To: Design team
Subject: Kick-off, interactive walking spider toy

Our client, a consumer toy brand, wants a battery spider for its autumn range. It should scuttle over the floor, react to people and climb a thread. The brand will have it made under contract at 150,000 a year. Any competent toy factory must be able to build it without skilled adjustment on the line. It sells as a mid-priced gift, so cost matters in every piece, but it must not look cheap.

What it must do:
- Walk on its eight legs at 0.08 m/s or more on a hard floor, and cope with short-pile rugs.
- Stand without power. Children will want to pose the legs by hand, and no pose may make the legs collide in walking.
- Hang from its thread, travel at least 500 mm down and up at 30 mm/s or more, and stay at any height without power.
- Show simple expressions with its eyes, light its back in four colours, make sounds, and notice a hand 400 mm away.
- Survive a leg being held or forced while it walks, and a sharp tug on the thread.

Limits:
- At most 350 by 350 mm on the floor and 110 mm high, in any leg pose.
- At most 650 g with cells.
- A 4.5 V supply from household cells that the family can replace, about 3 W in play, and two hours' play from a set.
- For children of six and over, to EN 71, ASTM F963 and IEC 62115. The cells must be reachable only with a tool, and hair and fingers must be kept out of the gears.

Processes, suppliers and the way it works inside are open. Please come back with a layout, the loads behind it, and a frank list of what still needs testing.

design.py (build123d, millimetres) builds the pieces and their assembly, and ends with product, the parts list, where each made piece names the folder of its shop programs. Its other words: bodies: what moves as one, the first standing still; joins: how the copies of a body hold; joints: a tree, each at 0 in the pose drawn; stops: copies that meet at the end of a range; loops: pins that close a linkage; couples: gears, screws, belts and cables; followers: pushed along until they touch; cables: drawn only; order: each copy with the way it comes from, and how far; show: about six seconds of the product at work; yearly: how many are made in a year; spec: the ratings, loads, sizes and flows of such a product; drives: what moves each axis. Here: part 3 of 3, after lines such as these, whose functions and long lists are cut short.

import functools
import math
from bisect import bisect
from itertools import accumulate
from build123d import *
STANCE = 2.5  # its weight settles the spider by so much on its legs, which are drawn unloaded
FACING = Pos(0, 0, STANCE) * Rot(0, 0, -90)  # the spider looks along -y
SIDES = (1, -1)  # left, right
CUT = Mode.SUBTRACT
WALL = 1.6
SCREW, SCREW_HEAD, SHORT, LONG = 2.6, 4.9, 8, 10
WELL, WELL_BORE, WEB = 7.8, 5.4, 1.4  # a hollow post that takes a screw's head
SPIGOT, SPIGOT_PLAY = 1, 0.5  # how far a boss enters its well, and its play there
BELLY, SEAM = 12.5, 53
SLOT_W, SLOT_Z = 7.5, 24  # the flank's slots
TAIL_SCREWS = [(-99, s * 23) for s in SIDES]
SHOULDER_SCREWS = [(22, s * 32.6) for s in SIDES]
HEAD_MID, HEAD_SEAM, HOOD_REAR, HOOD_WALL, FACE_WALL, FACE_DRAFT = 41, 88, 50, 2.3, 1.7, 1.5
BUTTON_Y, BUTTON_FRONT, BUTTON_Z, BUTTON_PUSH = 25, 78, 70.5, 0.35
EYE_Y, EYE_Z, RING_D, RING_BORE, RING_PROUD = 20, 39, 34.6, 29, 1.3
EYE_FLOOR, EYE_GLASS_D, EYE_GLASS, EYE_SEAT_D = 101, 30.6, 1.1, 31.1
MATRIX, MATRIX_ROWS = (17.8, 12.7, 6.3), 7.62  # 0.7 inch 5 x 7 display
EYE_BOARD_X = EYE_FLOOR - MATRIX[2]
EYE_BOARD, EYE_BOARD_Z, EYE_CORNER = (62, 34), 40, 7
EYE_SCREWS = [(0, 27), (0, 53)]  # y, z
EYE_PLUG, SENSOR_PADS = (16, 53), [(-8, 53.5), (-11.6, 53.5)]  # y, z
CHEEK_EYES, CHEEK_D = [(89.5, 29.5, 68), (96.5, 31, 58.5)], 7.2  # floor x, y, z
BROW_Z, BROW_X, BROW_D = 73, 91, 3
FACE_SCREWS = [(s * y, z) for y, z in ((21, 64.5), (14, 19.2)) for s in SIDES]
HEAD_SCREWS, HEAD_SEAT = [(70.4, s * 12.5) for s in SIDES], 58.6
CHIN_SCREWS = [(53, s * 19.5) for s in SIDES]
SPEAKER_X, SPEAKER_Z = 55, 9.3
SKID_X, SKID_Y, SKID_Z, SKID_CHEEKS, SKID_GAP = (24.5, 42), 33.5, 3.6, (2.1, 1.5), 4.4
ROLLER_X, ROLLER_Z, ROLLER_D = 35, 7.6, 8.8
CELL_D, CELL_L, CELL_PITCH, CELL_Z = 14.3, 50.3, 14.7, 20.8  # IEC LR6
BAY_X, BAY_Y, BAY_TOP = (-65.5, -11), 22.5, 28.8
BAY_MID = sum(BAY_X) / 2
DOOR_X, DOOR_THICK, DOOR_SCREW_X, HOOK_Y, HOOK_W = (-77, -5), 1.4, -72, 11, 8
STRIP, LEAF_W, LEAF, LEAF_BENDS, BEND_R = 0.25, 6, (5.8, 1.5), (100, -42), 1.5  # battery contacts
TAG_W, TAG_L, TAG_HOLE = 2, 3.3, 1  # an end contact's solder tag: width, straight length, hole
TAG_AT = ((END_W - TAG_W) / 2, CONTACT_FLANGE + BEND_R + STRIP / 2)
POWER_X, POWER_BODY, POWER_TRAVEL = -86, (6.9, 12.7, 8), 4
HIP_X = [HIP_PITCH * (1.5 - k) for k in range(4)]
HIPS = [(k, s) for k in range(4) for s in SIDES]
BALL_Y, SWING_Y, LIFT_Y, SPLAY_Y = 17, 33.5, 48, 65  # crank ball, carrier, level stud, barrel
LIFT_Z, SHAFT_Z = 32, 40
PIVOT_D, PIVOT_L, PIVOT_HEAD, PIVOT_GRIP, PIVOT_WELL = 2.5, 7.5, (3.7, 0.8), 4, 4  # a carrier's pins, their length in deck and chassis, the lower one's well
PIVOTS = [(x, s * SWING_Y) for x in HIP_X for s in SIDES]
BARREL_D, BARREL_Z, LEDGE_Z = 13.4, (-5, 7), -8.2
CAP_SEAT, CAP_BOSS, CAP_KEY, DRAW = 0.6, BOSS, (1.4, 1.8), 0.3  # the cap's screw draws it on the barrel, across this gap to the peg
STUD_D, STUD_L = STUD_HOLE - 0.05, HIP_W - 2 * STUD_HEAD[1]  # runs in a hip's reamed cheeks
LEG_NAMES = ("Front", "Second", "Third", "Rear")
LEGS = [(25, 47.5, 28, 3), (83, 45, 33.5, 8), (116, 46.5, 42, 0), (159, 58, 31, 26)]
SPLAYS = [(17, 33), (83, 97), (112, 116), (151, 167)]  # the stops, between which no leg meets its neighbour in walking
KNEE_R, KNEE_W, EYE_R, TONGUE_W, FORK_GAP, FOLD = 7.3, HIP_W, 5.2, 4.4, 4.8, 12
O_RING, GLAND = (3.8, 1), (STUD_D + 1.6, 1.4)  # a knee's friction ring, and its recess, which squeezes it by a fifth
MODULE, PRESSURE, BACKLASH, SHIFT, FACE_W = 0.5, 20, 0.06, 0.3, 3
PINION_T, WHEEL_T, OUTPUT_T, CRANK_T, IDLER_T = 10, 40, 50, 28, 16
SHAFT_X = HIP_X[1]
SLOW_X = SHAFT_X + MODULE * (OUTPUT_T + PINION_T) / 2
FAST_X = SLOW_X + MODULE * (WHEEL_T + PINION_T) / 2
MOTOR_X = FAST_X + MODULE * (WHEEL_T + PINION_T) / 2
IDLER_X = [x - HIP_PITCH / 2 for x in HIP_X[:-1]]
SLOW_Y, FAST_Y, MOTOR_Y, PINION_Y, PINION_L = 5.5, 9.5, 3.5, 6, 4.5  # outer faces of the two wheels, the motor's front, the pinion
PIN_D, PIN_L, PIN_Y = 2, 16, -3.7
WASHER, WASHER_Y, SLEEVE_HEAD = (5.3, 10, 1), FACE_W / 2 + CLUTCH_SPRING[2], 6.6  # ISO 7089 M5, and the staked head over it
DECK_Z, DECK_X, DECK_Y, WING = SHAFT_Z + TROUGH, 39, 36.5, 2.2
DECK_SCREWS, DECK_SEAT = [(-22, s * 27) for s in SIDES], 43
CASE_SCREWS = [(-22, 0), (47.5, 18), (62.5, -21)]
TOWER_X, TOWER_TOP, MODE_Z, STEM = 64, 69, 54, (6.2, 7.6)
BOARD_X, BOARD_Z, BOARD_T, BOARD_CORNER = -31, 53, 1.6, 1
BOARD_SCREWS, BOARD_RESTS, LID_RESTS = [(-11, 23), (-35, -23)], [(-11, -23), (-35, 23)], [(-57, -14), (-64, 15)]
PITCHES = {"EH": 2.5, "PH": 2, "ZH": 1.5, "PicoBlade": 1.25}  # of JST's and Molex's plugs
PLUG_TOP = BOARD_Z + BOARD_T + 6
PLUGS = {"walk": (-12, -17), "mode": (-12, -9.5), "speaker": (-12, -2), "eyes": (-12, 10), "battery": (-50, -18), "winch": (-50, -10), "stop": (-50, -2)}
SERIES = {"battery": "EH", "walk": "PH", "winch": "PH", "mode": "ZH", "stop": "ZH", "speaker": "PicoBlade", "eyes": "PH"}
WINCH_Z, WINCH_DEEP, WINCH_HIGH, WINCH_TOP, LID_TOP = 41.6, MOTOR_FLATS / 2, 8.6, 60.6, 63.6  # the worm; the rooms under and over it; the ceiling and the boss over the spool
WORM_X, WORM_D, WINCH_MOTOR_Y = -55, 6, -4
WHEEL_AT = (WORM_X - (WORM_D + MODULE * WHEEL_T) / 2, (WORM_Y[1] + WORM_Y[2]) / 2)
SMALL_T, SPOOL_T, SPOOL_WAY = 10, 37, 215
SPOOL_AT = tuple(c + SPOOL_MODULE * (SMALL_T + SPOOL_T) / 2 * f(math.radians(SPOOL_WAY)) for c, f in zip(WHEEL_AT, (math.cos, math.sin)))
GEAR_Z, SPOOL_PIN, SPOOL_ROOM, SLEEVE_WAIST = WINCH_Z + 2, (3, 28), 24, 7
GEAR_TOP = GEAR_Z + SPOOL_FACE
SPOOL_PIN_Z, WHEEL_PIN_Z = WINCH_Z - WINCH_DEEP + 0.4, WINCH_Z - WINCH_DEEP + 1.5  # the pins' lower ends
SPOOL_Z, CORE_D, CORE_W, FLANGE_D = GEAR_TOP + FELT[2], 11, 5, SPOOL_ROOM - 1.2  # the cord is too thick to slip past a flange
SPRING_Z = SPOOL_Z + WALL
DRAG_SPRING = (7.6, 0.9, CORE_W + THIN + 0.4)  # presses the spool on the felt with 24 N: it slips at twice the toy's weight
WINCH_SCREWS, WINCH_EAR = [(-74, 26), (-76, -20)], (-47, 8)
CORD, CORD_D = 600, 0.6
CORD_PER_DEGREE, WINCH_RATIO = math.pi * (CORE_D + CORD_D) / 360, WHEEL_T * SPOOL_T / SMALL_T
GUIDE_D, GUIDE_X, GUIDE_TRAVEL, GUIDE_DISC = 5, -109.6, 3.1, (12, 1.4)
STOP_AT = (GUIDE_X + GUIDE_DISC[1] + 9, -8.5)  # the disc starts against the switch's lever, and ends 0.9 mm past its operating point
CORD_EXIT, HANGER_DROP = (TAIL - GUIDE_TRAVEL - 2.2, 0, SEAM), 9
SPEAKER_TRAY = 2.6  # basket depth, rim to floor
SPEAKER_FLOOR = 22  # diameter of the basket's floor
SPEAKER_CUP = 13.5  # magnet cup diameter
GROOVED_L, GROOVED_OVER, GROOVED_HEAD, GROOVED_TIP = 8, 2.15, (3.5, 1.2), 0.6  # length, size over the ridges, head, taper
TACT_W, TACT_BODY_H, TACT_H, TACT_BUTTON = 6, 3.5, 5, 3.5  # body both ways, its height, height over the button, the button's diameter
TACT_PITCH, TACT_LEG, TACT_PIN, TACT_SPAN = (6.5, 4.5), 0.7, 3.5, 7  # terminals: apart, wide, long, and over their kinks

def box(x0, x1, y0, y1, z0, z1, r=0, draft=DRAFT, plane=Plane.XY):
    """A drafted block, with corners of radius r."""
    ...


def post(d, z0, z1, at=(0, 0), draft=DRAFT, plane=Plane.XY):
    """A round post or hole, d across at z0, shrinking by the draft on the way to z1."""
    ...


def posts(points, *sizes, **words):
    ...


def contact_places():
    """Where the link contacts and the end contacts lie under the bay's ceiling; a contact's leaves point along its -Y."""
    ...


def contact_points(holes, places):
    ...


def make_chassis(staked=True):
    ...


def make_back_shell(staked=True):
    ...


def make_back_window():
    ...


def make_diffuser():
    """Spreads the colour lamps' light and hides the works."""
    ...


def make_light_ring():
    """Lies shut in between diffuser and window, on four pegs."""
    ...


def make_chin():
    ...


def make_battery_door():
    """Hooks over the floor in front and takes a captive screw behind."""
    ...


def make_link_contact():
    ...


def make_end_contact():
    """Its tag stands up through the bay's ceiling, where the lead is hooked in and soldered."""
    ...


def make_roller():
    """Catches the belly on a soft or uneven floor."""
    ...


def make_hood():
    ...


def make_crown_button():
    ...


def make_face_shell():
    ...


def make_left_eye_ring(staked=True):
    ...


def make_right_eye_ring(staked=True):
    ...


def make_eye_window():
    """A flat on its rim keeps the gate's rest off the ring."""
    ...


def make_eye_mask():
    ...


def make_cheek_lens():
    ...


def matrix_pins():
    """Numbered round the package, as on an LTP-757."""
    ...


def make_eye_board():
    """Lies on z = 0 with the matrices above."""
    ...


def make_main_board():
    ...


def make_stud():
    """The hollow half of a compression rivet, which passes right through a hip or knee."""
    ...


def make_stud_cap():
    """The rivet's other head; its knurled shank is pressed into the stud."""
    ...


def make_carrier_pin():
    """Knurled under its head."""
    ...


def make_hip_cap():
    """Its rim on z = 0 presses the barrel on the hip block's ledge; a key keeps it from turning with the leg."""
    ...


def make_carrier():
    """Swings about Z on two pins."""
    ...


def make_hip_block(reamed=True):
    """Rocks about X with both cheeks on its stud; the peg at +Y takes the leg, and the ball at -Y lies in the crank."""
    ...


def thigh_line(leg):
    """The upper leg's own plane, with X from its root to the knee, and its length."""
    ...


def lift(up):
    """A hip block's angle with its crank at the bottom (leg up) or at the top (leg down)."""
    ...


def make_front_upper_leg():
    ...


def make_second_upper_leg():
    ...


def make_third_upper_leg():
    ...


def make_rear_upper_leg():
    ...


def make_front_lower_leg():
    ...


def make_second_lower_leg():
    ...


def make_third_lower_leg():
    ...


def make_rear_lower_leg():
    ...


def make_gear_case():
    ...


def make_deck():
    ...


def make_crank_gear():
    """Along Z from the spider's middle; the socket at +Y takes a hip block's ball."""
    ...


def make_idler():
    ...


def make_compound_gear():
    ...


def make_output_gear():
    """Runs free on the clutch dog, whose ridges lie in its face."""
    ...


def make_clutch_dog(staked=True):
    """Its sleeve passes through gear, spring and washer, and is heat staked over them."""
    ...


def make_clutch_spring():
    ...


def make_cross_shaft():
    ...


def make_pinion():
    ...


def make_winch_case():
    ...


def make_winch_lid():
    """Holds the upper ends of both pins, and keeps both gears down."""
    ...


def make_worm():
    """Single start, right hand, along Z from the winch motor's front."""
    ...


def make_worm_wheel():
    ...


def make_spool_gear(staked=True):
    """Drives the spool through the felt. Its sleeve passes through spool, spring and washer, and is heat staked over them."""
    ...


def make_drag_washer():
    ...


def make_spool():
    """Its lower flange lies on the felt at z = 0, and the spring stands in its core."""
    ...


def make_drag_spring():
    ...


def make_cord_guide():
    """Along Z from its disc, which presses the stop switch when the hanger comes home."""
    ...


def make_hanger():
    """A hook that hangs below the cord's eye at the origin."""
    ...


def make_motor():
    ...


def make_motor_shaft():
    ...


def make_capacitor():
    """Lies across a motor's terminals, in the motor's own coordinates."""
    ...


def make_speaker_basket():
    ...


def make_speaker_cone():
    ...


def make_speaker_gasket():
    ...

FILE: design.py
def make_speaker_terminals():
    wide = (SPEAKER_FLOOR - SPEAKER_CUP) / 2 - 0.6
    with BuildPart() as terminals:
        with Locations((0, -(SPEAKER_FLOOR + SPEAKER_CUP) / 4, -SPEAKER_TRAY - 0.5)):
            Box(SPEAKER_CUP * 0.38, wide, 0.6, align=(Align.CENTER, Align.CENTER, Align.MAX))
        with Locations((-SPEAKER_CUP * 0.1, -(SPEAKER_FLOOR + SPEAKER_CUP) / 4, -SPEAKER_TRAY - 1.1), (SPEAKER_CUP * 0.1, -(SPEAKER_FLOOR + SPEAKER_CUP) / 4, -SPEAKER_TRAY - 1.1)):
            Cylinder(min(wide, SPEAKER_CUP * 0.2) * 0.4, 0.2, align=(Align.CENTER, Align.CENTER, Align.MAX))  # solder
    return terminals.part


def make_power_switch():
    with BuildPart() as switch:
        with Locations((0, 0, POWER_BODY[2] / 2)):
            Box(*POWER_BODY)
        Box(3.2, 4.2 + POWER_TRAVEL, 2, mode=CUT)
        with Locations(*((0, y, POWER_BODY[2] + 1.6) for y in (-4.7, 0, 4.7))):
            Box(0.4, 1.2, 3.2)
    return switch.part


def make_power_slider():
    with BuildPart() as slider:
        with Locations((0, -POWER_TRAVEL / 2, -1.5)):
            Box(3, 4, 4.9)
    return slider.part


def make_tact_switch_body():
    side, row = TACT_W / 2, TACT_PITCH[0] / 2
    leg = [(side - 0.3, 1), (side - 0.3, 1.3), (row + 0.15, 1.3), (row + 0.15, 0), (TACT_SPAN / 2, -1), (row + 0.15, -2), (row + 0.1, -TACT_PIN),
           (row - 0.1, -TACT_PIN), (row - 0.15, -2), (TACT_SPAN / 2 - 0.3, -1), (row - 0.15, 0), (row - 0.15, 1)]
    with BuildPart() as switch:
        with Locations((0, 0, (TACT_BODY_H - 0.4) / 2)):
            Box(TACT_W, TACT_W, TACT_BODY_H - 0.4)
        with Locations((0, 0, TACT_BODY_H - 0.2)):
            Box(TACT_W - 0.3, TACT_W - 0.3, 0.4)  # the steel cover
        with Locations(*[(s * 0.38 * TACT_W, t * 0.38 * TACT_W, TACT_BODY_H + 0.1) for s in SIDES for t in SIDES]):
            Cylinder(0.07 * TACT_W, 0.2)  # the pegs that rivet it on
        with Locations((0, 0, TACT_BODY_H)):
            Cylinder(TACT_BUTTON / 2 + 0.1, 2.6, mode=CUT)
        for s in SIDES:
            with BuildSketch(Plane.XZ.offset(s * TACT_PITCH[1] / 2)):
                with BuildLine():
                    Polyline(*leg, close=True)
                make_face()
                mirror(about=Plane.YZ)
            extrude(amount=TACT_LEG / 2, both=True)
    return switch.part


def make_tact_switch_button():
    with BuildPart() as button:
        add(post(TACT_BUTTON, TACT_BODY_H - 0.8, TACT_H, draft=0))
        chamfer(button.faces().sort_by(Axis.Z)[-1].edges(), 0.15)
    return button.part


def make_stop_switch():
    with BuildPart() as switch:
        with Locations((0, 1.75)):
            Box(12.8, 6.5, 5.8)
        with Locations((-3.25, 0), (3.25, 0)):
            Hole(1)
        with Locations((-5.4, 5.3)):
            Cylinder(0.65, 3.4, mode=CUT)
        with Locations(*((x, -3.25) for x in (-5.08, 0, 5.08))):
            Box(0.5, 3.5, 1.2)
    return switch.part


def make_stop_lever():
    with BuildPart() as lever:
        with Locations(Location((-5.4, 5.3), (0, 0, 12.5))):
            Cylinder(0.6, 3.2)
            Box(10.8, 0.3, 3.2, align=(Align.MIN, Align.CENTER, Align.CENTER))
    return lever.part


def make_led_matrix():
    with BuildPart() as matrix:
        Box(*MATRIX, align=(Align.CENTER, Align.CENTER, Align.MIN))
        add(posts(matrix_pins(), 0.5, 0.5, -BOARD_T - 1, draft=0))
    return matrix.part


def make_infrared_receiver():
    with BuildPart() as receiver:
        add([post(3.8, 0, -1, draft=0), post(BROW_D, 0, 4.2, draft=0), box(-1.5, 1.5, -0.25, 0.25, -1, -5, draft=0)])
        fillet(receiver.edges().group_by(Axis.Z)[-1], 1.45)
    return receiver.part


def make_cell():
    with BuildPart() as cell:
        add(post(CELL_D, 0, CELL_L - 1.2, draft=0))
        chamfer(cell.edges().filter_by(GeomType.CIRCLE), 0.45)
        add(post(5.1, 1, CELL_L, draft=0))
    return cell.part


def make_pin(d, length):
    with BuildPart() as pin:
        add(post(d, 0, length, draft=0))
        chamfer(pin.edges().filter_by(GeomType.CIRCLE), d / 10)
    return pin.part


def make_grooved_pin():
    with BuildPart() as pin:
        with BuildSketch():
            Circle(PIN_D / 2)
            for side in (-17, 17):  # a ridge stands up on both sides of each groove
                with PolarLocations(GROOVED_OVER / 2 - 0.07 * PIN_D, 3, start_angle=side - 90):
                    Circle(0.07 * PIN_D)
            with PolarLocations(PIN_D / 2, 3, start_angle=-90):
                Rectangle(0.2 * PIN_D, 0.2 * PIN_D, rotation=45, mode=CUT)
        extrude(amount=GROOVED_TIP - GROOVED_L)
        with Locations((0, 0, GROOVED_TIP / 2 - GROOVED_L)):
            Cone(0.38 * PIN_D, 0.49 * PIN_D, GROOVED_TIP)
        with BuildSketch(Plane.XZ):
            with BuildLine():
                TangentArc((0, GROOVED_HEAD[1]), (GROOVED_HEAD[0] / 2, 0), tangent=(1, 0))
                Polyline((GROOVED_HEAD[0] / 2, 0), (0, 0), (0, GROOVED_HEAD[1]))
            make_face()
        revolve(axis=Axis.Z)
    return pin.part


def make_o_ring():
    with BuildPart() as ring:
        Torus(sum(O_RING) / 2, O_RING[1] / 2)
    return ring.part


def make_screw(length, d=SCREW, head=SCREW_HEAD, point=2.08):
    """A pan head screw with a cross recess."""
    with BuildPart() as screw:
        with BuildSketch(Plane.XZ):
            Polygon((0, -length), (0.25 if point > 1 else d / 2 - point, -length), (d / 2, point - length), (d / 2, 0), (head / 2, 0), (head / 2, 1.2),
                    (1.6, 2.1), (0, 2.1), align=None)
        revolve(axis=Axis.Z)
        with Locations((0, 0, 2.1)):
            Box(2.4, 0.6, 2, mode=CUT)
            Box(0.6, 2.4, 2, mode=CUT)
    return screw.part


def make_nut():
    with BuildPart() as nut:
        with BuildSketch():
            RegularPolygon(2.5, 6, major_radius=False)
            Circle(1.25, mode=CUT)
        extrude(amount=2)
    return nut.part


def make_washer(bore, outside, thick):
    with BuildPart() as washer:
        add(post(outside, 0, thick, draft=0))
        add(post(bore, 0, thick, draft=0), mode=CUT)
    return washer.part


# Where the pieces lie

ALONG_X, ALONG_Y, FLIP = Plane.YZ.location, Rot(-90, 0, 0), Rot(180, 0, 0)


def foot_up(k, s):
    """Legs 1 and 3 of the right side are raised, and legs 2 and 4 of the left."""
    return (k % 2 == 0) == (s < 0)


def carrier_at(k, s):
    return Pos(HIP_X[k], s * SWING_Y) * Rot(0, 0, 90 - 90 * s)


def hip_at(k, s):
    return carrier_at(k, s) * Pos(0, LIFT_Y - SWING_Y, LIFT_Z) * Rot(lift(foot_up(k, s)), 0, 0)


def barrel_at(k, s):
    return hip_at(k, s) * Pos(0, SPLAY_Y - LIFT_Y) * Rot(0, 0, 90 + s * (LEGS[k][0] - 90))


def knee_at(k, s):
    return barrel_at(k, s) * Pos(LEGS[k][1], 0, LEGS[k][2])


def shaft_at(x, y=0.0, s=1):
    """On an axis of the walking drive, with Z toward side s."""
    return Pos(x, y, SHAFT_Z) * Rot(-90 * s, 0, 0)


def from_below(points, z):
    return [Pos(*p, z) * FLIP for p in points]


def from_behind(points, x):
    return [ALONG_X * Pos(*p, x) * FLIP for p in points]


IDLERS = [(x, s) for x in IDLER_X for s in SIDES]
MOTORS = [shaft_at(MOTOR_X, MOTOR_Y) * Rot(0, 0, 90), Pos(WORM_X, WINCH_MOTOR_Y, WINCH_Z) * ALONG_Y]
AXLES = [hip_at(*h) * Plane.YZ.location for h in HIPS] + [knee_at(*h) * Plane.XZ.location for h in HIPS]
STUDS, STUD_CAPS = ([place * turn * Pos(0, 0, STUD_L / 2) for place in AXLES] for turn in (Rot(0, 0, 0), FLIP))
CARRIER_PINS = [Pos(*p, DECK_Z + PIVOT_GRIP) for p in PIVOTS] + from_below(PIVOTS, SLOT_Z - PIVOT_GRIP)
EYES = [ALONG_X * Pos(s * EYE_Y, EYE_Z) for s in SIDES]
CELLS = [Pos(BAY_MID, k * CELL_PITCH, CELL_Z) * Rot(0, -90 if k else 90, 0) * Pos(0, 0, -CELL_L / 2) for k in (1, 0, -1)]
STOP_SWITCH, POWER_SWITCH = Pos(*STOP_AT, SEAM) * Rot(0, 0, 90), Pos(POWER_X, 0, BELLY + WALL)
MODE_SWITCH, SPEAKER = Pos(TOWER_X, 0, MODE_Z) * Rot(0, 0, 90), Pos(SPEAKER_X, 0, SPEAKER_Z) * FLIP
LONG_SCREWS = {"winch": from_below(WINCH_SCREWS, WINCH_Z - 2 * WEB), "shoulder": from_below(SHOULDER_SCREWS, DECK_Z - WEB)}
SHORT_SCREWS = {"case": [Pos(*p, SHAFT_Z + WEB + SPIGOT * (k < 2)) for k, p in enumerate(CASE_SCREWS)], "deck": from_below(DECK_SCREWS, DECK_SEAT - WEB),
                "tail": from_below(TAIL_SCREWS, SEAM - SPIGOT - WEB), "face": from_behind(FACE_SCREWS, HEAD_SEAM - SPIGOT - WEB), "lid": [Pos(*WINCH_EAR, WINCH_Z + WEB)],
                "board": [Pos(*p, BOARD_Z + BOARD_T) for p in BOARD_SCREWS], "eyes": from_behind(EYE_SCREWS, EYE_BOARD_X - BOARD_T),
                "head": from_below(HEAD_SCREWS, HEAD_SEAT - WEB), "chin": from_below(CHIN_SCREWS, BELLY - WEB),
                "hip": [hip_at(*h) * Pos(0, SPLAY_Y - LIFT_Y, CAP_SEAT - WEB) * FLIP for h in HIPS]}


def copies(piece, places):
    return [FACING * place * piece for place in places]


if __name__ == "__main__":
    assembly = Compound(children=[
        FACING * make_chassis(),  # Chassis-1
        FACING * make_back_shell(),  # Back shell-1
        FACING * make_back_window(),  # Back window-1
        FACING * make_diffuser(),  # Diffuser-1
        FACING * make_light_ring(),  # Light ring-1
        FACING * make_chin(),  # Chin-1
        FACING * make_battery_door(),  # Battery door-1
        *copies(make_link_contact(), contact_places()[0]),  # Link contact
        *copies(make_end_contact(), contact_places()[1]),  # End contact
        *copies(make_cell(), CELLS),  # Cell
        FACING * Pos(DOOR_SCREW_X, 0, BELLY - DOOR_THICK) * FLIP * make_screw(6, 2.5, 5, 0.25),  # Door screw-1
        FACING * Pos(DOOR_SCREW_X, 0, BELLY) * make_washer(2.5, 5.6, 0.5),  # Retaining washer-1
        FACING * Pos(DOOR_SCREW_X, 0, BELLY + WALL + 0.9) * make_nut(),  # Door nut-1
        FACING * POWER_SWITCH * make_power_switch(),  # Power switch-1
        FACING * POWER_SWITCH * make_power_slider(),  # Power slider-1
        FACING * SPEAKER * make_speaker_basket(),  # Speaker basket-1
        FACING * SPEAKER * make_speaker_cone(),  # Speaker cone-1
        FACING * SPEAKER * make_speaker_gasket(),  # Speaker gasket-1
        FACING * SPEAKER * make_speaker_terminals(),  # Speaker terminals-1

        *copies(make_roller(), [Pos(ROLLER_X, s * SKID_Y, ROLLER_Z) * ALONG_Y for s in SIDES]),  # Roller
        *copies(make_grooved_pin(), [Pos(ROLLER_X, s * (SKID_Y - SKID_GAP / 2 - SKID_CHEEKS[0]), ROLLER_Z) * Rot(90 * s, 0, 0) for s in SIDES]),  # Roller pin
        FACING * make_hood(),  # Hood-1
        FACING * make_face_shell(),  # Face shell-1
        FACING * make_crown_button(),  # Crown button-1
        FACING * make_left_eye_ring(),  # Left eye ring-1
        FACING * make_right_eye_ring(),  # Right eye ring-1
        *copies(make_eye_mask(), [eye * Pos(0, 0, EYE_FLOOR) for eye in EYES]),  # Eye mask
        *copies(make_eye_window(), [eye * Pos(0, 0, EYE_FLOOR + EYE_GLASS) for eye in EYES]),  # Eye window
        *copies(make_led_matrix(), [eye * Pos(0, 0, EYE_BOARD_X) for eye in EYES]),  # LED matrix
        *copies(make_cheek_lens(), [ALONG_X * Pos(s * y, z, x) for x, y, z in CHEEK_EYES for s in SIDES]),  # Cheek lens
        FACING * ALONG_X * Pos(0, BROW_Z, BROW_X) * make_infrared_receiver(),  # Infrared receiver-1
        FACING * ALONG_X * Pos(0, EYE_BOARD_Z, EYE_BOARD_X - BOARD_T) * make_eye_board(),  # Eye board-1
        FACING * Pos(BOARD_X, 0, BOARD_Z) * make_main_board(),  # Main board-1
        FACING * MODE_SWITCH * make_tact_switch_body(),  # Mode switch-1
        FACING * MODE_SWITCH * make_tact_switch_button(),  # Mode plunger-1
        *copies(make_carrier(), [carrier_at(*h) for h in HIPS]),  # Carrier
        *copies(make_carrier_pin(), CARRIER_PINS),  # Carrier pin
        *copies(make_hip_block(), [hip_at(*h) for h in HIPS]),  # Hip block
        *copies(make_hip_cap(), [hip_at(*h) * Pos(0, SPLAY_Y - LIFT_Y, BARREL_Z[1]) for h in HIPS]),  # Hip cap
        *copies(make_stud(), STUDS),  # Stud
        *copies(make_stud_cap(), STUD_CAPS),  # Stud cap
        *copies(make_o_ring(), [knee_at(*h) * Pos(0, (TONGUE_W - GLAND[1]) / 2) * ALONG_Y for h in HIPS]),  # O-ring
        *copies(make_front_upper_leg(), [barrel_at(0, s) for s in SIDES]),  # Front upper leg
        *copies(make_second_upper_leg(), [barrel_at(1, s) for s in SIDES]),  # Second upper leg
        *copies(make_third_upper_leg(), [barrel_at(2, s) for s in SIDES]),  # Third upper leg
        *copies(make_rear_upper_leg(), [barrel_at(3, s) for s in SIDES]),  # Rear upper leg
        *copies(make_front_lower_leg(), [knee_at(0, s) for s in SIDES]),  # Front lower leg
        *copies(make_second_lower_leg(), [knee_at(1, s) for s in SIDES]),  # Second lower leg
        *copies(make_third_lower_leg(), [knee_at(2, s) for s in SIDES]),  # Third lower leg
        *copies(make_rear_lower_leg(), [knee_at(3, s) for s in SIDES]),  # Rear lower leg
        FACING * make_gear_case(),  # Gear case-1
        FACING * make_deck(),  # Deck-1
        *copies(make_crank_gear(), [shaft_at(HIP_X[k], 0, s) * Rot(0, 0, 0 if k % 2 else 180) for k, s in HIPS]),  # Crank gear
        *copies(make_idler(), [shaft_at(x, 0, s) for x, s in IDLERS]),  # Idler
        FACING * shaft_at(SHAFT_X) * make_cross_shaft(),  # Cross shaft-1
        FACING * shaft_at(SHAFT_X) * make_clutch_dog(),  # Clutch dog-1
        FACING * shaft_at(SHAFT_X) * make_output_gear(),  # Output gear-1
        FACING * shaft_at(SHAFT_X, FACE_W / 2) * make_clutch_spring(),  # Clutch spring-1
        *copies(make_washer(*WASHER), [shaft_at(SHAFT_X, WASHER_Y), Pos(*SPOOL_AT, SPRING_Z + DRAG_SPRING[2])]),  # Clutch washer
        *copies(make_compound_gear(), [shaft_at(SLOW_X, SLOW_Y), shaft_at(FAST_X, FAST_Y)]),  # Compound gear
        *copies(make_pin(PIN_D, PIN_L), [shaft_at(SLOW_X, PIN_Y), shaft_at(FAST_X, PIN_Y), Pos(*WHEEL_AT, WHEEL_PIN_Z)]),  # Gear pin
        FACING * shaft_at(MOTOR_X, PINION_Y) * Rot(0, 0, 180 / PINION_T) * make_pinion(),  # Pinion-1
        *copies(make_motor(), MOTORS),  # Motor
        *copies(make_motor_shaft(), MOTORS),  # Motor shaft
        *copies(make_capacitor(), MOTORS),  # Capacitor
        FACING * make_winch_case(),  # Winch case-1
        FACING * make_winch_lid(),  # Winch lid-1
        FACING * MOTORS[1] * make_worm(),  # Worm-1
        FACING * Pos(*WHEEL_AT, WINCH_Z) * make_worm_wheel(),  # Worm wheel-1
        FACING * Pos(*SPOOL_AT, SPOOL_PIN_Z) * make_pin(*SPOOL_PIN),  # Spool pin-1
        FACING * Pos(*SPOOL_AT, GEAR_Z) * make_spool_gear(),  # Spool gear-1
        FACING * Pos(*SPOOL_AT, GEAR_TOP) * make_drag_washer(),  # Drag washer-1
        FACING * Pos(*SPOOL_AT, SPOOL_Z) * make_spool(),  # Spool-1
        FACING * Pos(*SPOOL_AT, SPRING_Z) * make_drag_spring(),  # Drag spring-1
        FACING * ALONG_X * Pos(0, SEAM, GUIDE_X) * make_cord_guide(),  # Cord guide-1
        FACING * STOP_SWITCH * make_stop_switch(),  # Stop switch-1
        FACING * STOP_SWITCH * make_stop_lever(),  # Stop lever-1
        FACING * Pos(*CORD_EXIT) * Pos(0, 0, -HANGER_DROP) * ALONG_X * make_hanger(),  # Hanger-1
        *copies(make_screw(LONG), sum(LONG_SCREWS.values(), [])),  # Long screw
        *copies(make_screw(SHORT), sum(SHORT_SCREWS.values(), [])),  # Short screw
    ])


# The product, in the shop's frame

def toward(x, y, z):
    """A direction of the spider's frame, as the shop sees it."""
    return [round(y, 3), round(-x, 3), round(z, 3)]


def world(x, y, z):
    """A point of the spider's frame, as the shop sees it."""
    return toward(x, y, z + STANCE)


def spot(place):
    return world(*place.position)


def heading(place, x, y, z):
    return toward(*((place * Pos(x, y, z)).position - place.position))


FORE, AFT, LEFT, RIGHT, UP, DOWN = (toward(*way) for way in ((1, 0, 0), (-1, 0, 0), (0, 1, 0), (0, -1, 0), (0, 0, 1), (0, 0, -1)))


def many(name, *numbers):
    return [f"{name}-{n}" for n in numbers]


def screws(use):
    name, table = ("Long screw", LONG_SCREWS) if use in LONG_SCREWS else ("Short screw", SHORT_SCREWS)
    first = sum(len(table[key]) for key in list(table)[:list(table).index(use)])
    return many(name, *range(first + 1, first + 1 + len(table[use])))


def made(material, finish, *names, **words):
    return {name: {"folder": name.lower().replace(" ", "_"), "material": material, "finish": finish, **words} for name in names}


def hinge(name, on, moves, at, axis, **words):
    return {"name": name, "type": "hinge", "on": on, "moves": moves, "at": at, "axis": axis, **words}


def slide(name, on, moves, at, axis, travel, **words):
    return {"name": name, "type": "slide", "on": on, "moves": moves, "at": at, "axis": axis, "range": [0, travel], **words}


def geared(follows, drive, ratio, *between):
    return {"follows": follows, "drive": drive, "ratio": ratio, "between": list(between)}


def put(what, way=None, travel=30, **words):
    return {"put": [what] if isinstance(what, str) else what, **({"from": way, "travel": travel} if way else {}), **words}


def group(name, *steps):
    return {"group": name, "steps": list(steps)}


GREY, BLACK, RED, CREAM = "#4d4a45 plastic", "#232426 plastic", "#b5121b plastic", "#e8e4d6 plastic"
MOTOR, POWER = "small brushed DC motor 130, 3.7 V, 13000 rpm", "slide switch SPDT 12.7 x 6.9, 3 A"
TACTILE, MICRO = "tactile switch 6 x 6 x 5, through-hole, 1.6 N", "subminiature microswitch with lever, 13 x 6, 3 A"
LOUDSPEAKER = "small loudspeaker 28 x 5, 8 ohm, 0.5 W"

pieces = {
    **made("ABS", GREY, "Chassis", "Back shell", set=True),
    **made("ABS", GREY, "Hood", "Face shell", "Crown button", "Chin", "Battery door", "Hip cap"),
    **made("PC", "clear", "Back window", "Eye window"),
    **made("HIPS", "#e9e6ec plastic", "Diffuser"),
    **made("HIPS", "#f0304a plastic", "Light ring"),
    **made("ABS", RED, "Left eye ring", "Right eye ring", set=True),
    **made("PC", "#6e0d12 plastic", "Cheek lens"),
    **made("ABS", BLACK, "Eye mask", "Gear case", "Deck", *(f"{name} upper leg" for name in LEG_NAMES)),
    **made("PP", BLACK, *(f"{name} lower leg" for name in LEG_NAMES)),
    **made("ABS", CREAM, "Winch case", "Winch lid"),
    **made("PA6-GF30", BLACK, "Carrier", "Hip block"),
    **made("acetal (POM)", BLACK, "Roller", "Cord guide", "Hanger"),
    **made("acetal (POM)", CREAM, "Crank gear", "Idler", "Compound gear", "Output gear", "Worm wheel", "Spool"),
    **made("acetal (POM)", CREAM, "Clutch dog", "Spool gear", set=True),
    **made("brass C360", "brass", "Pinion", "Worm"),
    **made("free-cutting steel 11SMnPb30", "steel", "Cross shaft"),
    **made("cold-heading steel C10C", "blackened steel", "Stud", "Stud cap", "Carrier pin"),
    **made("spring steel", "steel", "Clutch spring", "Drag spring"),
    **made("spring steel", "nickel", "Link contact", "End contact", flexible=True),
    **made("felt", "white felt", "Drag washer"),
    **made("FR4", "white", "Main board"),
    **made("FR4", "green", "Eye board"),
    "Motor": {"bought": MOTOR, "finish": "zinc steel", "material": "steel", "grams": 16.6},
    "Motor shaft": {"bought": MOTOR, "finish": "steel", "material": "steel", "grams": 0.3},
    "Capacitor": {"bought": "ceramic capacitor 100 nF 50 V, axial", "finish": "#d9a441 plastic", "material": "ceramic", "grams": 0.1},
    "Speaker basket": {"bought": LOUDSPEAKER, "finish": "zinc steel", "material": "steel", "grams": 5.2},
    "Speaker cone": {"bought": LOUDSPEAKER, "finish": BLACK, "material": "PET", "grams": 0.16, "flexible": True},
    "Speaker gasket": {"bought": LOUDSPEAKER, "finish": BLACK, "material": "grey board", "grams": 0.08},
    "Speaker terminals": {"bought": LOUDSPEAKER, "finish": "green", "material": "FR4", "grams": 0.03},
    "Power switch": {"bought": POWER, "finish": "zinc steel", "material": "steel", "grams": 1.5},
    "Power slider": {"bought": POWER, "finish": BLACK, "material": "PA6", "grams": 0.1},
    "Mode switch": {"bought": TACTILE, "finish": BLACK, "material": "PA6", "grams": 0.25},
    "Mode plunger": {"bought": TACTILE, "finish": BLACK, "material": "PA6", "grams": 0.03},
    "Stop switch": {"bought": MICRO, "finish": BLACK, "material": "PA6", "grams": 0.6},
    "Stop lever": {"bought": MICRO, "finish": "steel", "material": "steel", "grams": 0.1},
    "LED matrix": {"bought": "LED dot matrix 5 x 7, 0.7 inch, column cathode, red, 2 V 20 mA", "finish": "#ff1a1a plastic", "material": "epoxy", "grams": 1.6},
    "Infrared receiver": {"bought": "infrared phototransistor 3 mm, 940 nm", "finish": "#101014 plastic", "material": "epoxy", "grams": 0.1},
    "Cell": {"bought": "CELL AA"},
    "Gear pin": {"bought": f"ISO2338 {PIN_D}x{PIN_L}"},
    "Roller pin": {"bought": "grooved pin 2 x 8, round head, steel, ISO 8746", "finish": "zinc steel", "material": "steel", "grams": 0.24},
    "O-ring": {"bought": "ORING {}x{}".format(*O_RING)},
    "Clutch washer": {"bought": "ISO7089 M5"},
    "Spool pin": {"bought": "ISO2338 {}x{}".format(*SPOOL_PIN)},
    "Long screw": {"bought": f"TAPPING {SCREW}x{LONG}"},
    "Short screw": {"bought": f"TAPPING {SCREW}x{SHORT}"},
    "Door screw": {"bought": "ISO7045 M2.5x6"},
    "Door nut": {"bought": "ISO4032 M2.5"},
    "Retaining washer": {"bought": "nylon retaining washer for M2.5, 5.6 x 0.5", "finish": "white plastic", "material": "PA6", "grams": 0.02},
}

bodies = {
    "frame": ["Chassis-1"],
    "cross shaft": ["Cross shaft-1", "Clutch dog-1", "Output gear-1", "Clutch spring-1", "Clutch washer-1", "Crank gear-3", "Crank gear-4"],
    "slow gear": ["Compound gear-1"], "fast gear": ["Compound gear-2"], "walk rotor": ["Motor shaft-1", "Pinion-1"],
    "spool gear": ["Spool gear-1", "Drag washer-1", "Drag spring-1", "Clutch washer-2"], "worm wheel": ["Worm wheel-1"], "winch rotor": ["Motor shaft-2", "Worm-1"],
    "spool": ["Spool-1"], "hanger": ["Hanger-1"], "cord guide": ["Cord guide-1"], "stop lever": ["Stop lever-1"],
    "crown button": ["Crown button-1"], "mode plunger": ["Mode plunger-1"], "power slider": ["Power slider-1"], "left roller": ["Roller-1"], "right roller": ["Roller-2"],
}
joints = [
    hinge("walk", "frame", "cross shaft", world(SHAFT_X, 0, SHAFT_Z), LEFT),
    hinge("slow gear", "frame", "slow gear", world(SLOW_X, SLOW_Y, SHAFT_Z), LEFT),
    hinge("fast gear", "frame", "fast gear", world(FAST_X, FAST_Y, SHAFT_Z), LEFT),
    hinge("walk rotor", "frame", "walk rotor", spot(MOTORS[0]), LEFT),
    hinge("spool gear", "frame", "spool gear", world(*SPOOL_AT, GEAR_Z), UP),
    hinge("worm wheel", "frame", "worm wheel", world(*WHEEL_AT, WINCH_Z), UP),
    hinge("winch", "frame", "winch rotor", spot(MOTORS[1]), LEFT),
    # The spool slips on the felt when the cord is tugged or snags, at 11 to 14 N
    hinge("spool", "spool gear", "spool", world(*SPOOL_AT, SPOOL_Z), UP, holds_by=["Drag washer-1", "Spool-1"]),
    {"name": "cord", "type": "cord", "on": "cord guide", "moves": "hanger", "at": world(*CORD_EXIT), "axis": DOWN, "range": [0, CORD], "lifted": True},
    slide("cord guide", "frame", "cord guide", world(GUIDE_X, 0, SEAM), FORE, GUIDE_TRAVEL, holds_by="load"),
    hinge("stop lever", "frame", "stop lever", spot(STOP_SWITCH * Pos(-5.4, 5.3)), DOWN, range=[0, 10.5]),
    slide("crown button", "frame", "crown button", world(TOWER_X, 0, TOWER_TOP), DOWN, BUTTON_PUSH, holds_by="hand"),
    slide("mode plunger", "frame", "mode plunger", world(TOWER_X, 0, MODE_Z + 4), DOWN, 0.25),
    slide("power", "frame", "power slider", spot(POWER_SWITCH), LEFT, POWER_TRAVEL, holds_by=["Power slider-1", "Power switch-1"]),
    *(hinge(f"{side} roller", "frame", f"{side} roller", world(ROLLER_X, s * SKID_Y, ROLLER_Z), LEFT) for side, s in zip(("left", "right"), SIDES)),
]
couples = [
    geared("slow gear", "walk", -OUTPUT_T / PINION_T, "Compound gear-1", "Output gear-1"),
    geared("fast gear", "slow gear", -WHEEL_T / PINION_T, "Compound gear-2", "Compound gear-1"),
    geared("walk rotor", "fast gear", -WHEEL_T / PINION_T, "Pinion-1", "Compound gear-2"),
    geared("worm wheel", "winch", -1 / WHEEL_T, "Worm wheel-1", "Worm-1"),
    geared("spool gear", "worm wheel", -SMALL_T / SPOOL_T, "Spool gear-1", "Worm wheel-1"),
    # The motor winds the spider up and lowers it; the worm holds it in between
    {"follows": "cord", "drive": "spool gear", "ratio": CORD_PER_DEGREE, "drum": "Spool-1"},
]
joins = [
    *(["Chassis-1", copy, "stake"] for copy in [*many("Link contact", 1, 2), *many("End contact", 1, 2)]),
    *([copy, "Chassis-1", "press"] for copy in [*many("Roller pin", 1, 2), *many("Carrier pin", *range(9, 17)), "Door nut-1", "Power switch-1"]),
    *([copy, "Deck-1", "press"] for copy in many("Carrier pin", *range(1, 9))),
    ["Back shell-1", "Diffuser-1", "stake"], ["Clutch dog-1", "Clutch washer-1", "stake"], ["Spool gear-1", "Clutch washer-2", "stake"],
    *([copy, "Face shell-1", "stake"] for copy in ["Left eye ring-1", "Right eye ring-1"]),
    *([copy, "Face shell-1", "glue"] for copy in ["Infrared receiver-1", *many("Cheek lens", 1, 2, 3, 4)]),
    *([f"LED matrix-{n}", "Eye board-1", "solder"] for n in (1, 2)), *([f"Capacitor-{n}", f"Motor-{n}", "solder"] for n in (1, 2)),
    *([copy, "Cross shaft-1", "press"] for copy in ["Clutch dog-1", "Crank gear-3", "Crank gear-4"]),
    *([copy, "Winch case-1", "press"] for copy in ["Gear pin-3", "Spool pin-1"]),
    ["Pinion-1", "Motor shaft-1", "press"], ["Worm-1", "Motor shaft-2", "press"], ["Mode switch-1", "Deck-1", "press"],
]
stops, loops, hip_steps, leg_steps = [], [], [], []
for n, (k, s) in enumerate(HIPS, 1):
    side, hand = ("left", 1) if s > 0 else ("right", 2)
    leg, upper, lower = f"{side} {k + 1}", f"{LEG_NAMES[k]} upper leg-{hand}", f"{LEG_NAMES[k]} lower leg-{hand}"
    block, cap, cap_screw, ring, knee_stud = f"Hip block-{n}", f"Hip cap-{n}", screws("hip")[n - 1], f"O-ring-{n}", f"Stud-{n + len(HIPS)}"
    carrier, hip_stud, hip_rivet, knee_rivet = f"Carrier-{n}", f"Stud-{n}", f"Stud cap-{n}", f"Stud cap-{n + len(HIPS)}"
    up, along, across = heading(hip_at(k, s), 0, 0, 1), heading(hip_at(k, s), 1, 0, 0), heading(knee_at(k, s), 0, 1, 0)
    bodies |= {f"{leg} carrier": [carrier, hip_stud, hip_rivet], f"{leg} hip": [block, cap, cap_screw],
               f"{leg} upper leg": [upper, ring], f"{leg} lower leg": [lower, knee_stud, knee_rivet]}
    splay = sorted(s * (stop - LEGS[k][0]) for stop in SPLAYS[k])
    rock = sorted((0, lift(not foot_up(k, s)) - lift(foot_up(k, s))))
    joints += [hinge(f"{leg} swing", "frame", f"{leg} carrier", world(HIP_X[k], s * SWING_Y, SHAFT_Z), UP, range=[-8, 8]),
               hinge(f"{leg} lift", f"{leg} carrier", f"{leg} hip", spot(hip_at(k, s)), along, range=[rock[0] - 0.5, rock[1] + 0.5]),
               hinge(f"{leg} splay", f"{leg} hip", f"{leg} upper leg", spot(barrel_at(k, s)), up, range=splay, holds_by=[cap, upper], lifted=True),
               hinge(f"{leg} knee", f"{leg} upper leg", f"{leg} lower leg", spot(knee_at(k, s)), across, range=[0, FOLD], holds_by=[ring, knee_stud], lifted=True)]
    stops += [{"joint": f"{leg} splay", "at": end, "between": [upper, block]} for end in splay]
    stops += [{"joint": f"{leg} knee", "at": end, "between": [lower, upper]} for end in (0, FOLD)]
    joins += [[hip_stud, carrier, "press"], [hip_rivet, hip_stud, "press"], [knee_stud, lower, "press"], [knee_rivet, knee_stud, "press"]]
    loops.append({"type": "slot", "between": ["cross shaft" if k == 1 else f"{leg} crank", f"{leg} hip"],
                  "at": spot(hip_at(k, s) * Pos(0, BALL_Y - LIFT_Y, SHAFT_Z - LIFT_Z)), "along": LEFT})
    if k != 1:  # an idler passes the turn on from the crank nearer the cross shaft
        idler, before = (n - 2, n - 2) if k else (n, n + 2)
        bodies |= {f"{leg} crank": [f"Crank gear-{n}"], f"{leg} idler": [f"Idler-{idler}"]}
        joints += [hinge(f"{leg} idler", "frame", f"{leg} idler", world(IDLERS[idler - 1][0], s * BALL_Y, SHAFT_Z), LEFT),
                   hinge(f"{leg} crank", "frame", f"{leg} crank", world(HIP_X[k], s * BALL_Y, SHAFT_Z), LEFT)]
        couples += [geared(f"{leg} idler", f"{side} 3 crank" if k == 3 else "walk", -CRANK_T / IDLER_T, f"Idler-{idler}", f"Crank gear-{before}"),
                    geared(f"{leg} crank", f"{leg} idler", -IDLER_T / CRANK_T, f"Crank gear-{n}", f"Idler-{idler}")]
    held = {"at": spot(hip_at(k, s)), "axis": along, "angle": -lift(foot_up(k, s))}  # held level, the ball passes the carrier's window
    hip_steps += [group(f"{leg} hip", put(carrier), put(block, LEFT if s > 0 else RIGHT, 45, turn=held), put(hip_stud, along, 14), put(hip_rivet, [-c for c in along], 8)),
                  put(f"@{leg} hip", LEFT if s > 0 else RIGHT, 35)]
    leg_steps += [group(leg, put(upper), put(ring, across, 5), put(lower, heading(knee_at(k, s), *thigh_line(k)[0].x_dir), 20), put(knee_stud, [-c for c in across], 14),
                        put(knee_rivet, across, 8)),
                  put(f"@{leg}", up, 16), put(cap, up, 12), put(cap_screw, [-c for c in up], 18)]

order = [
    put("Chassis-1"), put(many("Link contact", 1, 2) + many("End contact", 1, 2), DOWN), put("Door nut-1", UP, 45), put(["Power switch-1", "Power slider-1"], UP, 45),
    group("walking motor", put(["Motor-1", "Motor shaft-1"]), put("Pinion-1", LEFT, 10), put("Capacitor-1", RIGHT, 5)),
    group("clutch", put("Clutch dog-1"), put("Output gear-1", LEFT), put("Clutch spring-1", LEFT), put("Clutch washer-1", LEFT)),
    group("cross shaft", put("Cross shaft-1"), put("@clutch", RIGHT), put("Crank gear-3", LEFT), put("Crank gear-4", RIGHT)),
    *(group(name, put(f"Gear pin-{n}"), put(f"Compound gear-{n}", LEFT, 20)) for n, name in enumerate(("slow gear", "fast gear"), 1)),
    # The gears are laid in the case's half bearings from the cross shaft outward, so that each rolls into mesh with one neighbour;
    # a crank is gripped by its flats, and ends with them upright. Teeth, journals, ball sockets and the clutch's ridges get silicone grease
    group("walking drive", put("Gear case-1"), put("@cross shaft", UP), put(["@slow gear", *many("Idler", 1, 2, 3, 4)], UP), put(["@fast gear", *many("Crank gear", 1, 2, 5, 6)], UP),
          put(["@walking motor", *many("Idler", 5, 6)], UP), put(many("Crank gear", 7, 8), UP),
          put("Deck-1", UP), put(screws("case"), UP), put(["Mode switch-1", "Mode plunger-1"], UP)),
    put("@walking drive", UP, 40), put(screws("deck"), DOWN, 45),
    # Each hip is riveted on the bench, pushed in through the flank's slot and pinned from above and below; its cheeks and the carrier's bores get silicone grease
    *hip_steps, put(many("Carrier pin", *range(1, 9)), UP, 12), put(many("Carrier pin", *range(9, 17)), DOWN, 25),
    put(many("Roller", 1, 2), DOWN, 12), put("Roller pin-1", RIGHT, 12), put("Roller pin-2", LEFT, 12),
    group("winch motor", put(["Motor-2", "Motor shaft-2"]), put("Worm-1", LEFT, 12), put("Capacitor-2", RIGHT, 5)),
    group("spool", put("Spool gear-1"), put("Drag washer-1", UP), put("Spool-1", UP), put("Drag spring-1", UP), put("Clutch washer-2", UP)),
    group("winch", put("Winch case-1"), put(["Gear pin-3", "Spool pin-1"], UP), put("@winch motor", UP), put("Worm wheel-1", UP), put("@spool", UP),
          put("Winch lid-1", UP), put(screws("lid"), UP)),
    put("@winch", UP, 40), put(screws("winch"), DOWN, 45), put(["Stop switch-1", "Stop lever-1"], UP), put("Cord guide-1", UP), put("Hanger-1", AFT, 10),
    put("Main board-1", UP), put(screws("board"), UP),
    group("eye board", put("Eye board-1"), put(many("LED matrix", 1, 2), FORE, 10)),
    group("head", put("Face shell-1"), put(many("Eye mask", 1, 2), FORE), put(many("Eye window", 1, 2), FORE), put(["Left eye ring-1", "Right eye ring-1"], FORE),
          put(many("Cheek lens", 1, 2, 3, 4), FORE),
          put("Infrared receiver-1", AFT, 15), put("@eye board", AFT), put(screws("eyes"), AFT), put("Hood-1", AFT), put(screws("face"), AFT, 45),
          put("Crown button-1", path=[toward(-3.5, 0, 0), toward(0, 0, 25)])),
    put("@head", UP, 75), put(screws("head"), DOWN, 60), put([f"Speaker {part}-1" for part in ("basket", "cone", "gasket", "terminals")], DOWN, 10),
    put("Chin-1", DOWN, 10), put(screws("chin"), DOWN, 15),
    # Every lead is plugged into the main board before the back goes on
    group("back", put("Back shell-1"), put("Back window-1", DOWN), group("light", put("Diffuser-1"), put("Light ring-1", UP, 10)), put("@light", DOWN)),
    put("@back", UP), put(screws("shoulder") + screws("tail"), DOWN, 50),
    *leg_steps,
    put(many("Cell", 1, 2, 3), DOWN, 20),
    put("Retaining washer-1", DOWN, 10), put("Battery door-1", path=[toward(-2.7, 0, 0), toward(0, 0, -15)]), put("Door screw-1", DOWN, 10),
]


def pin(plug, number, count=2):
    """The top of a contact in one of the main board's plugs."""
    x, y = PLUGS[plug]
    return x, y + (number - (count + 1) / 2) * PITCHES[SERIES[plug]], PLUG_TOP


def lead(d, colour, *points):
    """A wire through points of the frame."""
    chords = [Vector(b) - Vector(a) for a, b in zip(points, points[1:])]
    ways = [chords[0], *(a / a.dot(a) + b / b.dot(b) for a, b in zip(chords, chords[1:])), chords[-1]]
    return {"d": d, "finish": f"{colour} PVC", "through": [["frame", world(*p), toward(*way.normalized())] for p, way in zip(points, ways)]}


def over(plug, number, count=2):
    """The last bend of a wire, down into its plug."""
    x, y, z = pin(plug, number, count)
    way = math.copysign(1, x - BOARD_X)
    return (x + 8.5 * way, y, z + 3.4), (x + 4.2 * way, y, z + 4.8), (x + 1.3 * way, y, z + 3.6), (x, y, z + 0.5), (x, y, z)


# Rails: 4.5 V from three AA cells, 2.5 A at most, through the slide switch and the main board's resettable fuse; it feeds the
# bridges, the speaker's amplifier and the fifteen colour lamps. 3.3 V, 0.25 A, from the main board's regulator feeds the controller and the eye board.
# Walking motor: bridge A, plug "walk". Winch motor: bridge B, plug "winch". Speaker: amplifier, plug "speaker".
# Each bridge limits its motor to 1 A; the controller reads that current, and switches a held motor off.
# It also ends any winding after 25 s, and dims lamps and rests motors to average 2.2 W.
# Mode switch and stop switch: controller inputs, plugs "mode" and "stop". Eye board with its infrared sensor: six cores, plug "eyes".
# The leads end in keyed plugs, and the main board has each plug's colours printed beside it.
# The cord is wound on the spool and knotted at both ends
POWER_WIRE, SIGNAL_WIRE = 1.2, 0.8
EYE_WAY = [(77, 19.7, 49.5), (70, 19.7, 49), (56, 21.5, 50), (42, 18.5, 51.4), (28, 18.5, 54), (16, 17.5, 58)]  # of the six cores, bundled two by three
PLUS, MINUS = ((*p, BAY_TOP + BEND_R + TAG_L - TAG_W / 2) for p in contact_points([TAG_AT], contact_places()[1]))
cables = [
    lead(POWER_WIRE, "red", PLUS, (-51, 20.9, 32.5), (-60, 20.6, 31.6), (-69, 18, 31.3), (-79, 11, 31), (-84.6, 5.8, 29), (POWER_X, 4.7, 25.3)),
    lead(POWER_WIRE, "red", (POWER_X, 0, 25.3), (-86, -1, 28), (-86, -4.5, 30.5), (-86, -13, 31), (-84, -21, 36), (-81, -26, 45), (-76, -28, 54), (-72, -26, 59.5),
         (-65, -20, 61.5), *over("battery", 1)),
    lead(POWER_WIRE, "black", MINUS, (-32, -21, 32.4), (-38.5, -21.4, 32), (-41.7, -23.6, 34.6), (-41.8, -29, 44), (-44, -31.6, 52), (-50, -30.5, 57.5), (-57.5, -26.5, 57.5),
         (-61.5, -20.5, 59.6), *over("battery", 2)),
    lead(POWER_WIRE, "orange", (MOTOR_X, -24, 46.6), (47.5, -24.8, 48), (40, -24, 51.4), (32, -22.5, 53.5), (20, -19, 57), (6, -17, 60.5), *over("walk", 1)),
    lead(POWER_WIRE, "blue", (MOTOR_X, -24, 33.4), (47.5, -24.8, 34), (43, -25, 38), (41.2, -23, 44), (40, -19.5, 50.5), (34, -17.5, 53), (20, -16.5, 57), (6, -15, 60.5), *over("walk", 2)),
    lead(POWER_WIRE, "violet", (WORM_X - 6.6, -31.5, WINCH_Z), (-62.4, -32.6, 45), (-66, -31.5, 52), (-68.5, -27, 57.5), (-69, -18, 58.5), (-65, -12, 61), *over("winch", 1)),
    lead(POWER_WIRE, "white", (WORM_X + 6.6, -31.5, WINCH_Z), (-49.4, -32.6, 45), (-58, -33, 50), (-67.5, -31.5, 54), (-70.2, -26.5, 57), (-70.6, -17, 58.5), (-66, -10, 61),
         *over("winch", 2)),
    *(lead(SIGNAL_WIRE, colour, (SPEAKER_X + s * 1.35, 8.9, 13.3), (SPEAKER_X + s * 1.35, 10, 17), (56 + s, 17, 27), (55 + s, 17.5 + s / 2, 44), (48, 14.5 + s / 2, 51 + s / 3),
           (34, 10 + s / 2, 53.5), (20, 2.5 + s, 57), *over("speaker", n))
      for n, s, colour in ((1, -1, "yellow"), (2, 1, "white"))),
    *(lead(SIGNAL_WIRE, colour, (TOWER_X + s * TACT_PITCH[1] / 2, -TACT_PITCH[0] / 2, MODE_Z - TACT_PIN), (TOWER_X + s * 2.2, -5.2, 48.2), (63.6 + s * 1.6, -9.4 - s, 48.6),
           (60.5, -10 - s, 52.6), (54, -9 - s, 53.2), (40, -6 - s, 53.2), (20, -4.5 - s, 57), *over("mode", n))
      for n, s, colour in ((1, 1, "green"), (2, -1, "grey"))),
    *(lead(SIGNAL_WIRE, colour, (STOP_AT[0] + 5, STOP_AT[1] + y, SEAM), (-93, -10.5 + y * 0.6, 56), (-91.5, -11 + y / 3, 61), (-86, -11 + y / 4, 63.6),
           (-72, -8 + 1.6 * n, 64), *over("stop", n)) for n, y, colour in ((1, -5.08, "yellow"), (2, 0, "black"))),
    *(lead(SIGNAL_WIRE, colour, (EYE_BOARD_X - BOARD_T - 6, EYE_PLUG[0] + (n - 3.5) * PITCHES[SERIES["eyes"]], EYE_PLUG[1]), (83, 17.5 + 1.3 * (n - 3.5), 52),
           *((x, y + 0.85 * ((n - 1) // 2 - 1), z + 0.85 * (n % 2 - 0.5)) for x, y, z in EYE_WAY), (6, 13 + 1.3 * (n - 3.5), 61), *over("eyes", n, 6))
      for n, colour in enumerate(("red", "black", "yellow", "green", "blue", "white"), 1)),
    *(lead(SIGNAL_WIRE, colour, (BROW_X - 5, s * 1.2, BROW_Z), (82.5, s * 1.5 - 2, 69), (84, y + 2, 59), (89, y, z), (EYE_BOARD_X - BOARD_T, y, z))
      for s, (y, z), colour in zip(SIDES, SENSOR_PADS, ("violet", "grey"))),
    {"d": CORD_D, "finish": "black polyester", "through": [
        ["frame", world(SPOOL_AT[0], SPOOL_AT[1] + (CORE_D + CORD_D) / 2, SEAM), AFT], ["cord guide", world(GUIDE_X + 2, 0, SEAM), AFT],
        ["cord guide", world(CORD_EXIT[0] + 2, 0, SEAM), AFT], ["cord guide", world(CORD_EXIT[0], 0, SEAM - 2), DOWN],
        ["hanger", world(CORD_EXIT[0], 0, SEAM - HANGER_DROP + 3.4), DOWN]]},
]

product = {
    "name": "Interactive walking spider robot toy",
    "yearly": 150000,
    "pieces": pieces,
    "bodies": bodies,
    "joins": joins,
    "joints": joints,
    "stops": stops,
    "loops": loops,
    "couples": couples,
    "followers": [{"joint": "stop lever", "between": ["Stop lever-1", "Cord guide-1"], "toward": -1},
                  {"joint": "mode plunger", "between": ["Mode plunger-1", "Crown button-1"], "toward": -1}],
    "drives": [{"joint": "walk", "by": ["Motor-1", "Motor shaft-1"], "rated": 0.055, "peak": 0.09, "speed": 720},
               {"joint": "winch", "by": ["Motor-2", "Motor shaft-2"], "rated": 0.001, "peak": 0.002, "speed": 57600}],  # at the worm; the spool turns 148 times slower
    "cables": cables,
    "order": order,
    "show": [{"move": {"power": POWER_TRAVEL}, "seconds": 0.2}, {"move": {"crown button": BUTTON_PUSH}, "seconds": 0.2},
             {"move": {"crown button": 0}, "light": True, "seconds": 0.3}, {"move": {"walk": 1440}, "seconds": 3, "steady": True},
             {"move": {"winch": round(12 / CORD_PER_DEGREE * WINCH_RATIO), "walk": 1080}, "seconds": 1.2}, {"move": {"winch": 0, "walk": 720}, "seconds": 1.2}],
    "spec": {"grams": 499, "volts": 4.5, "watts": 3, "run_hours": 2},
}
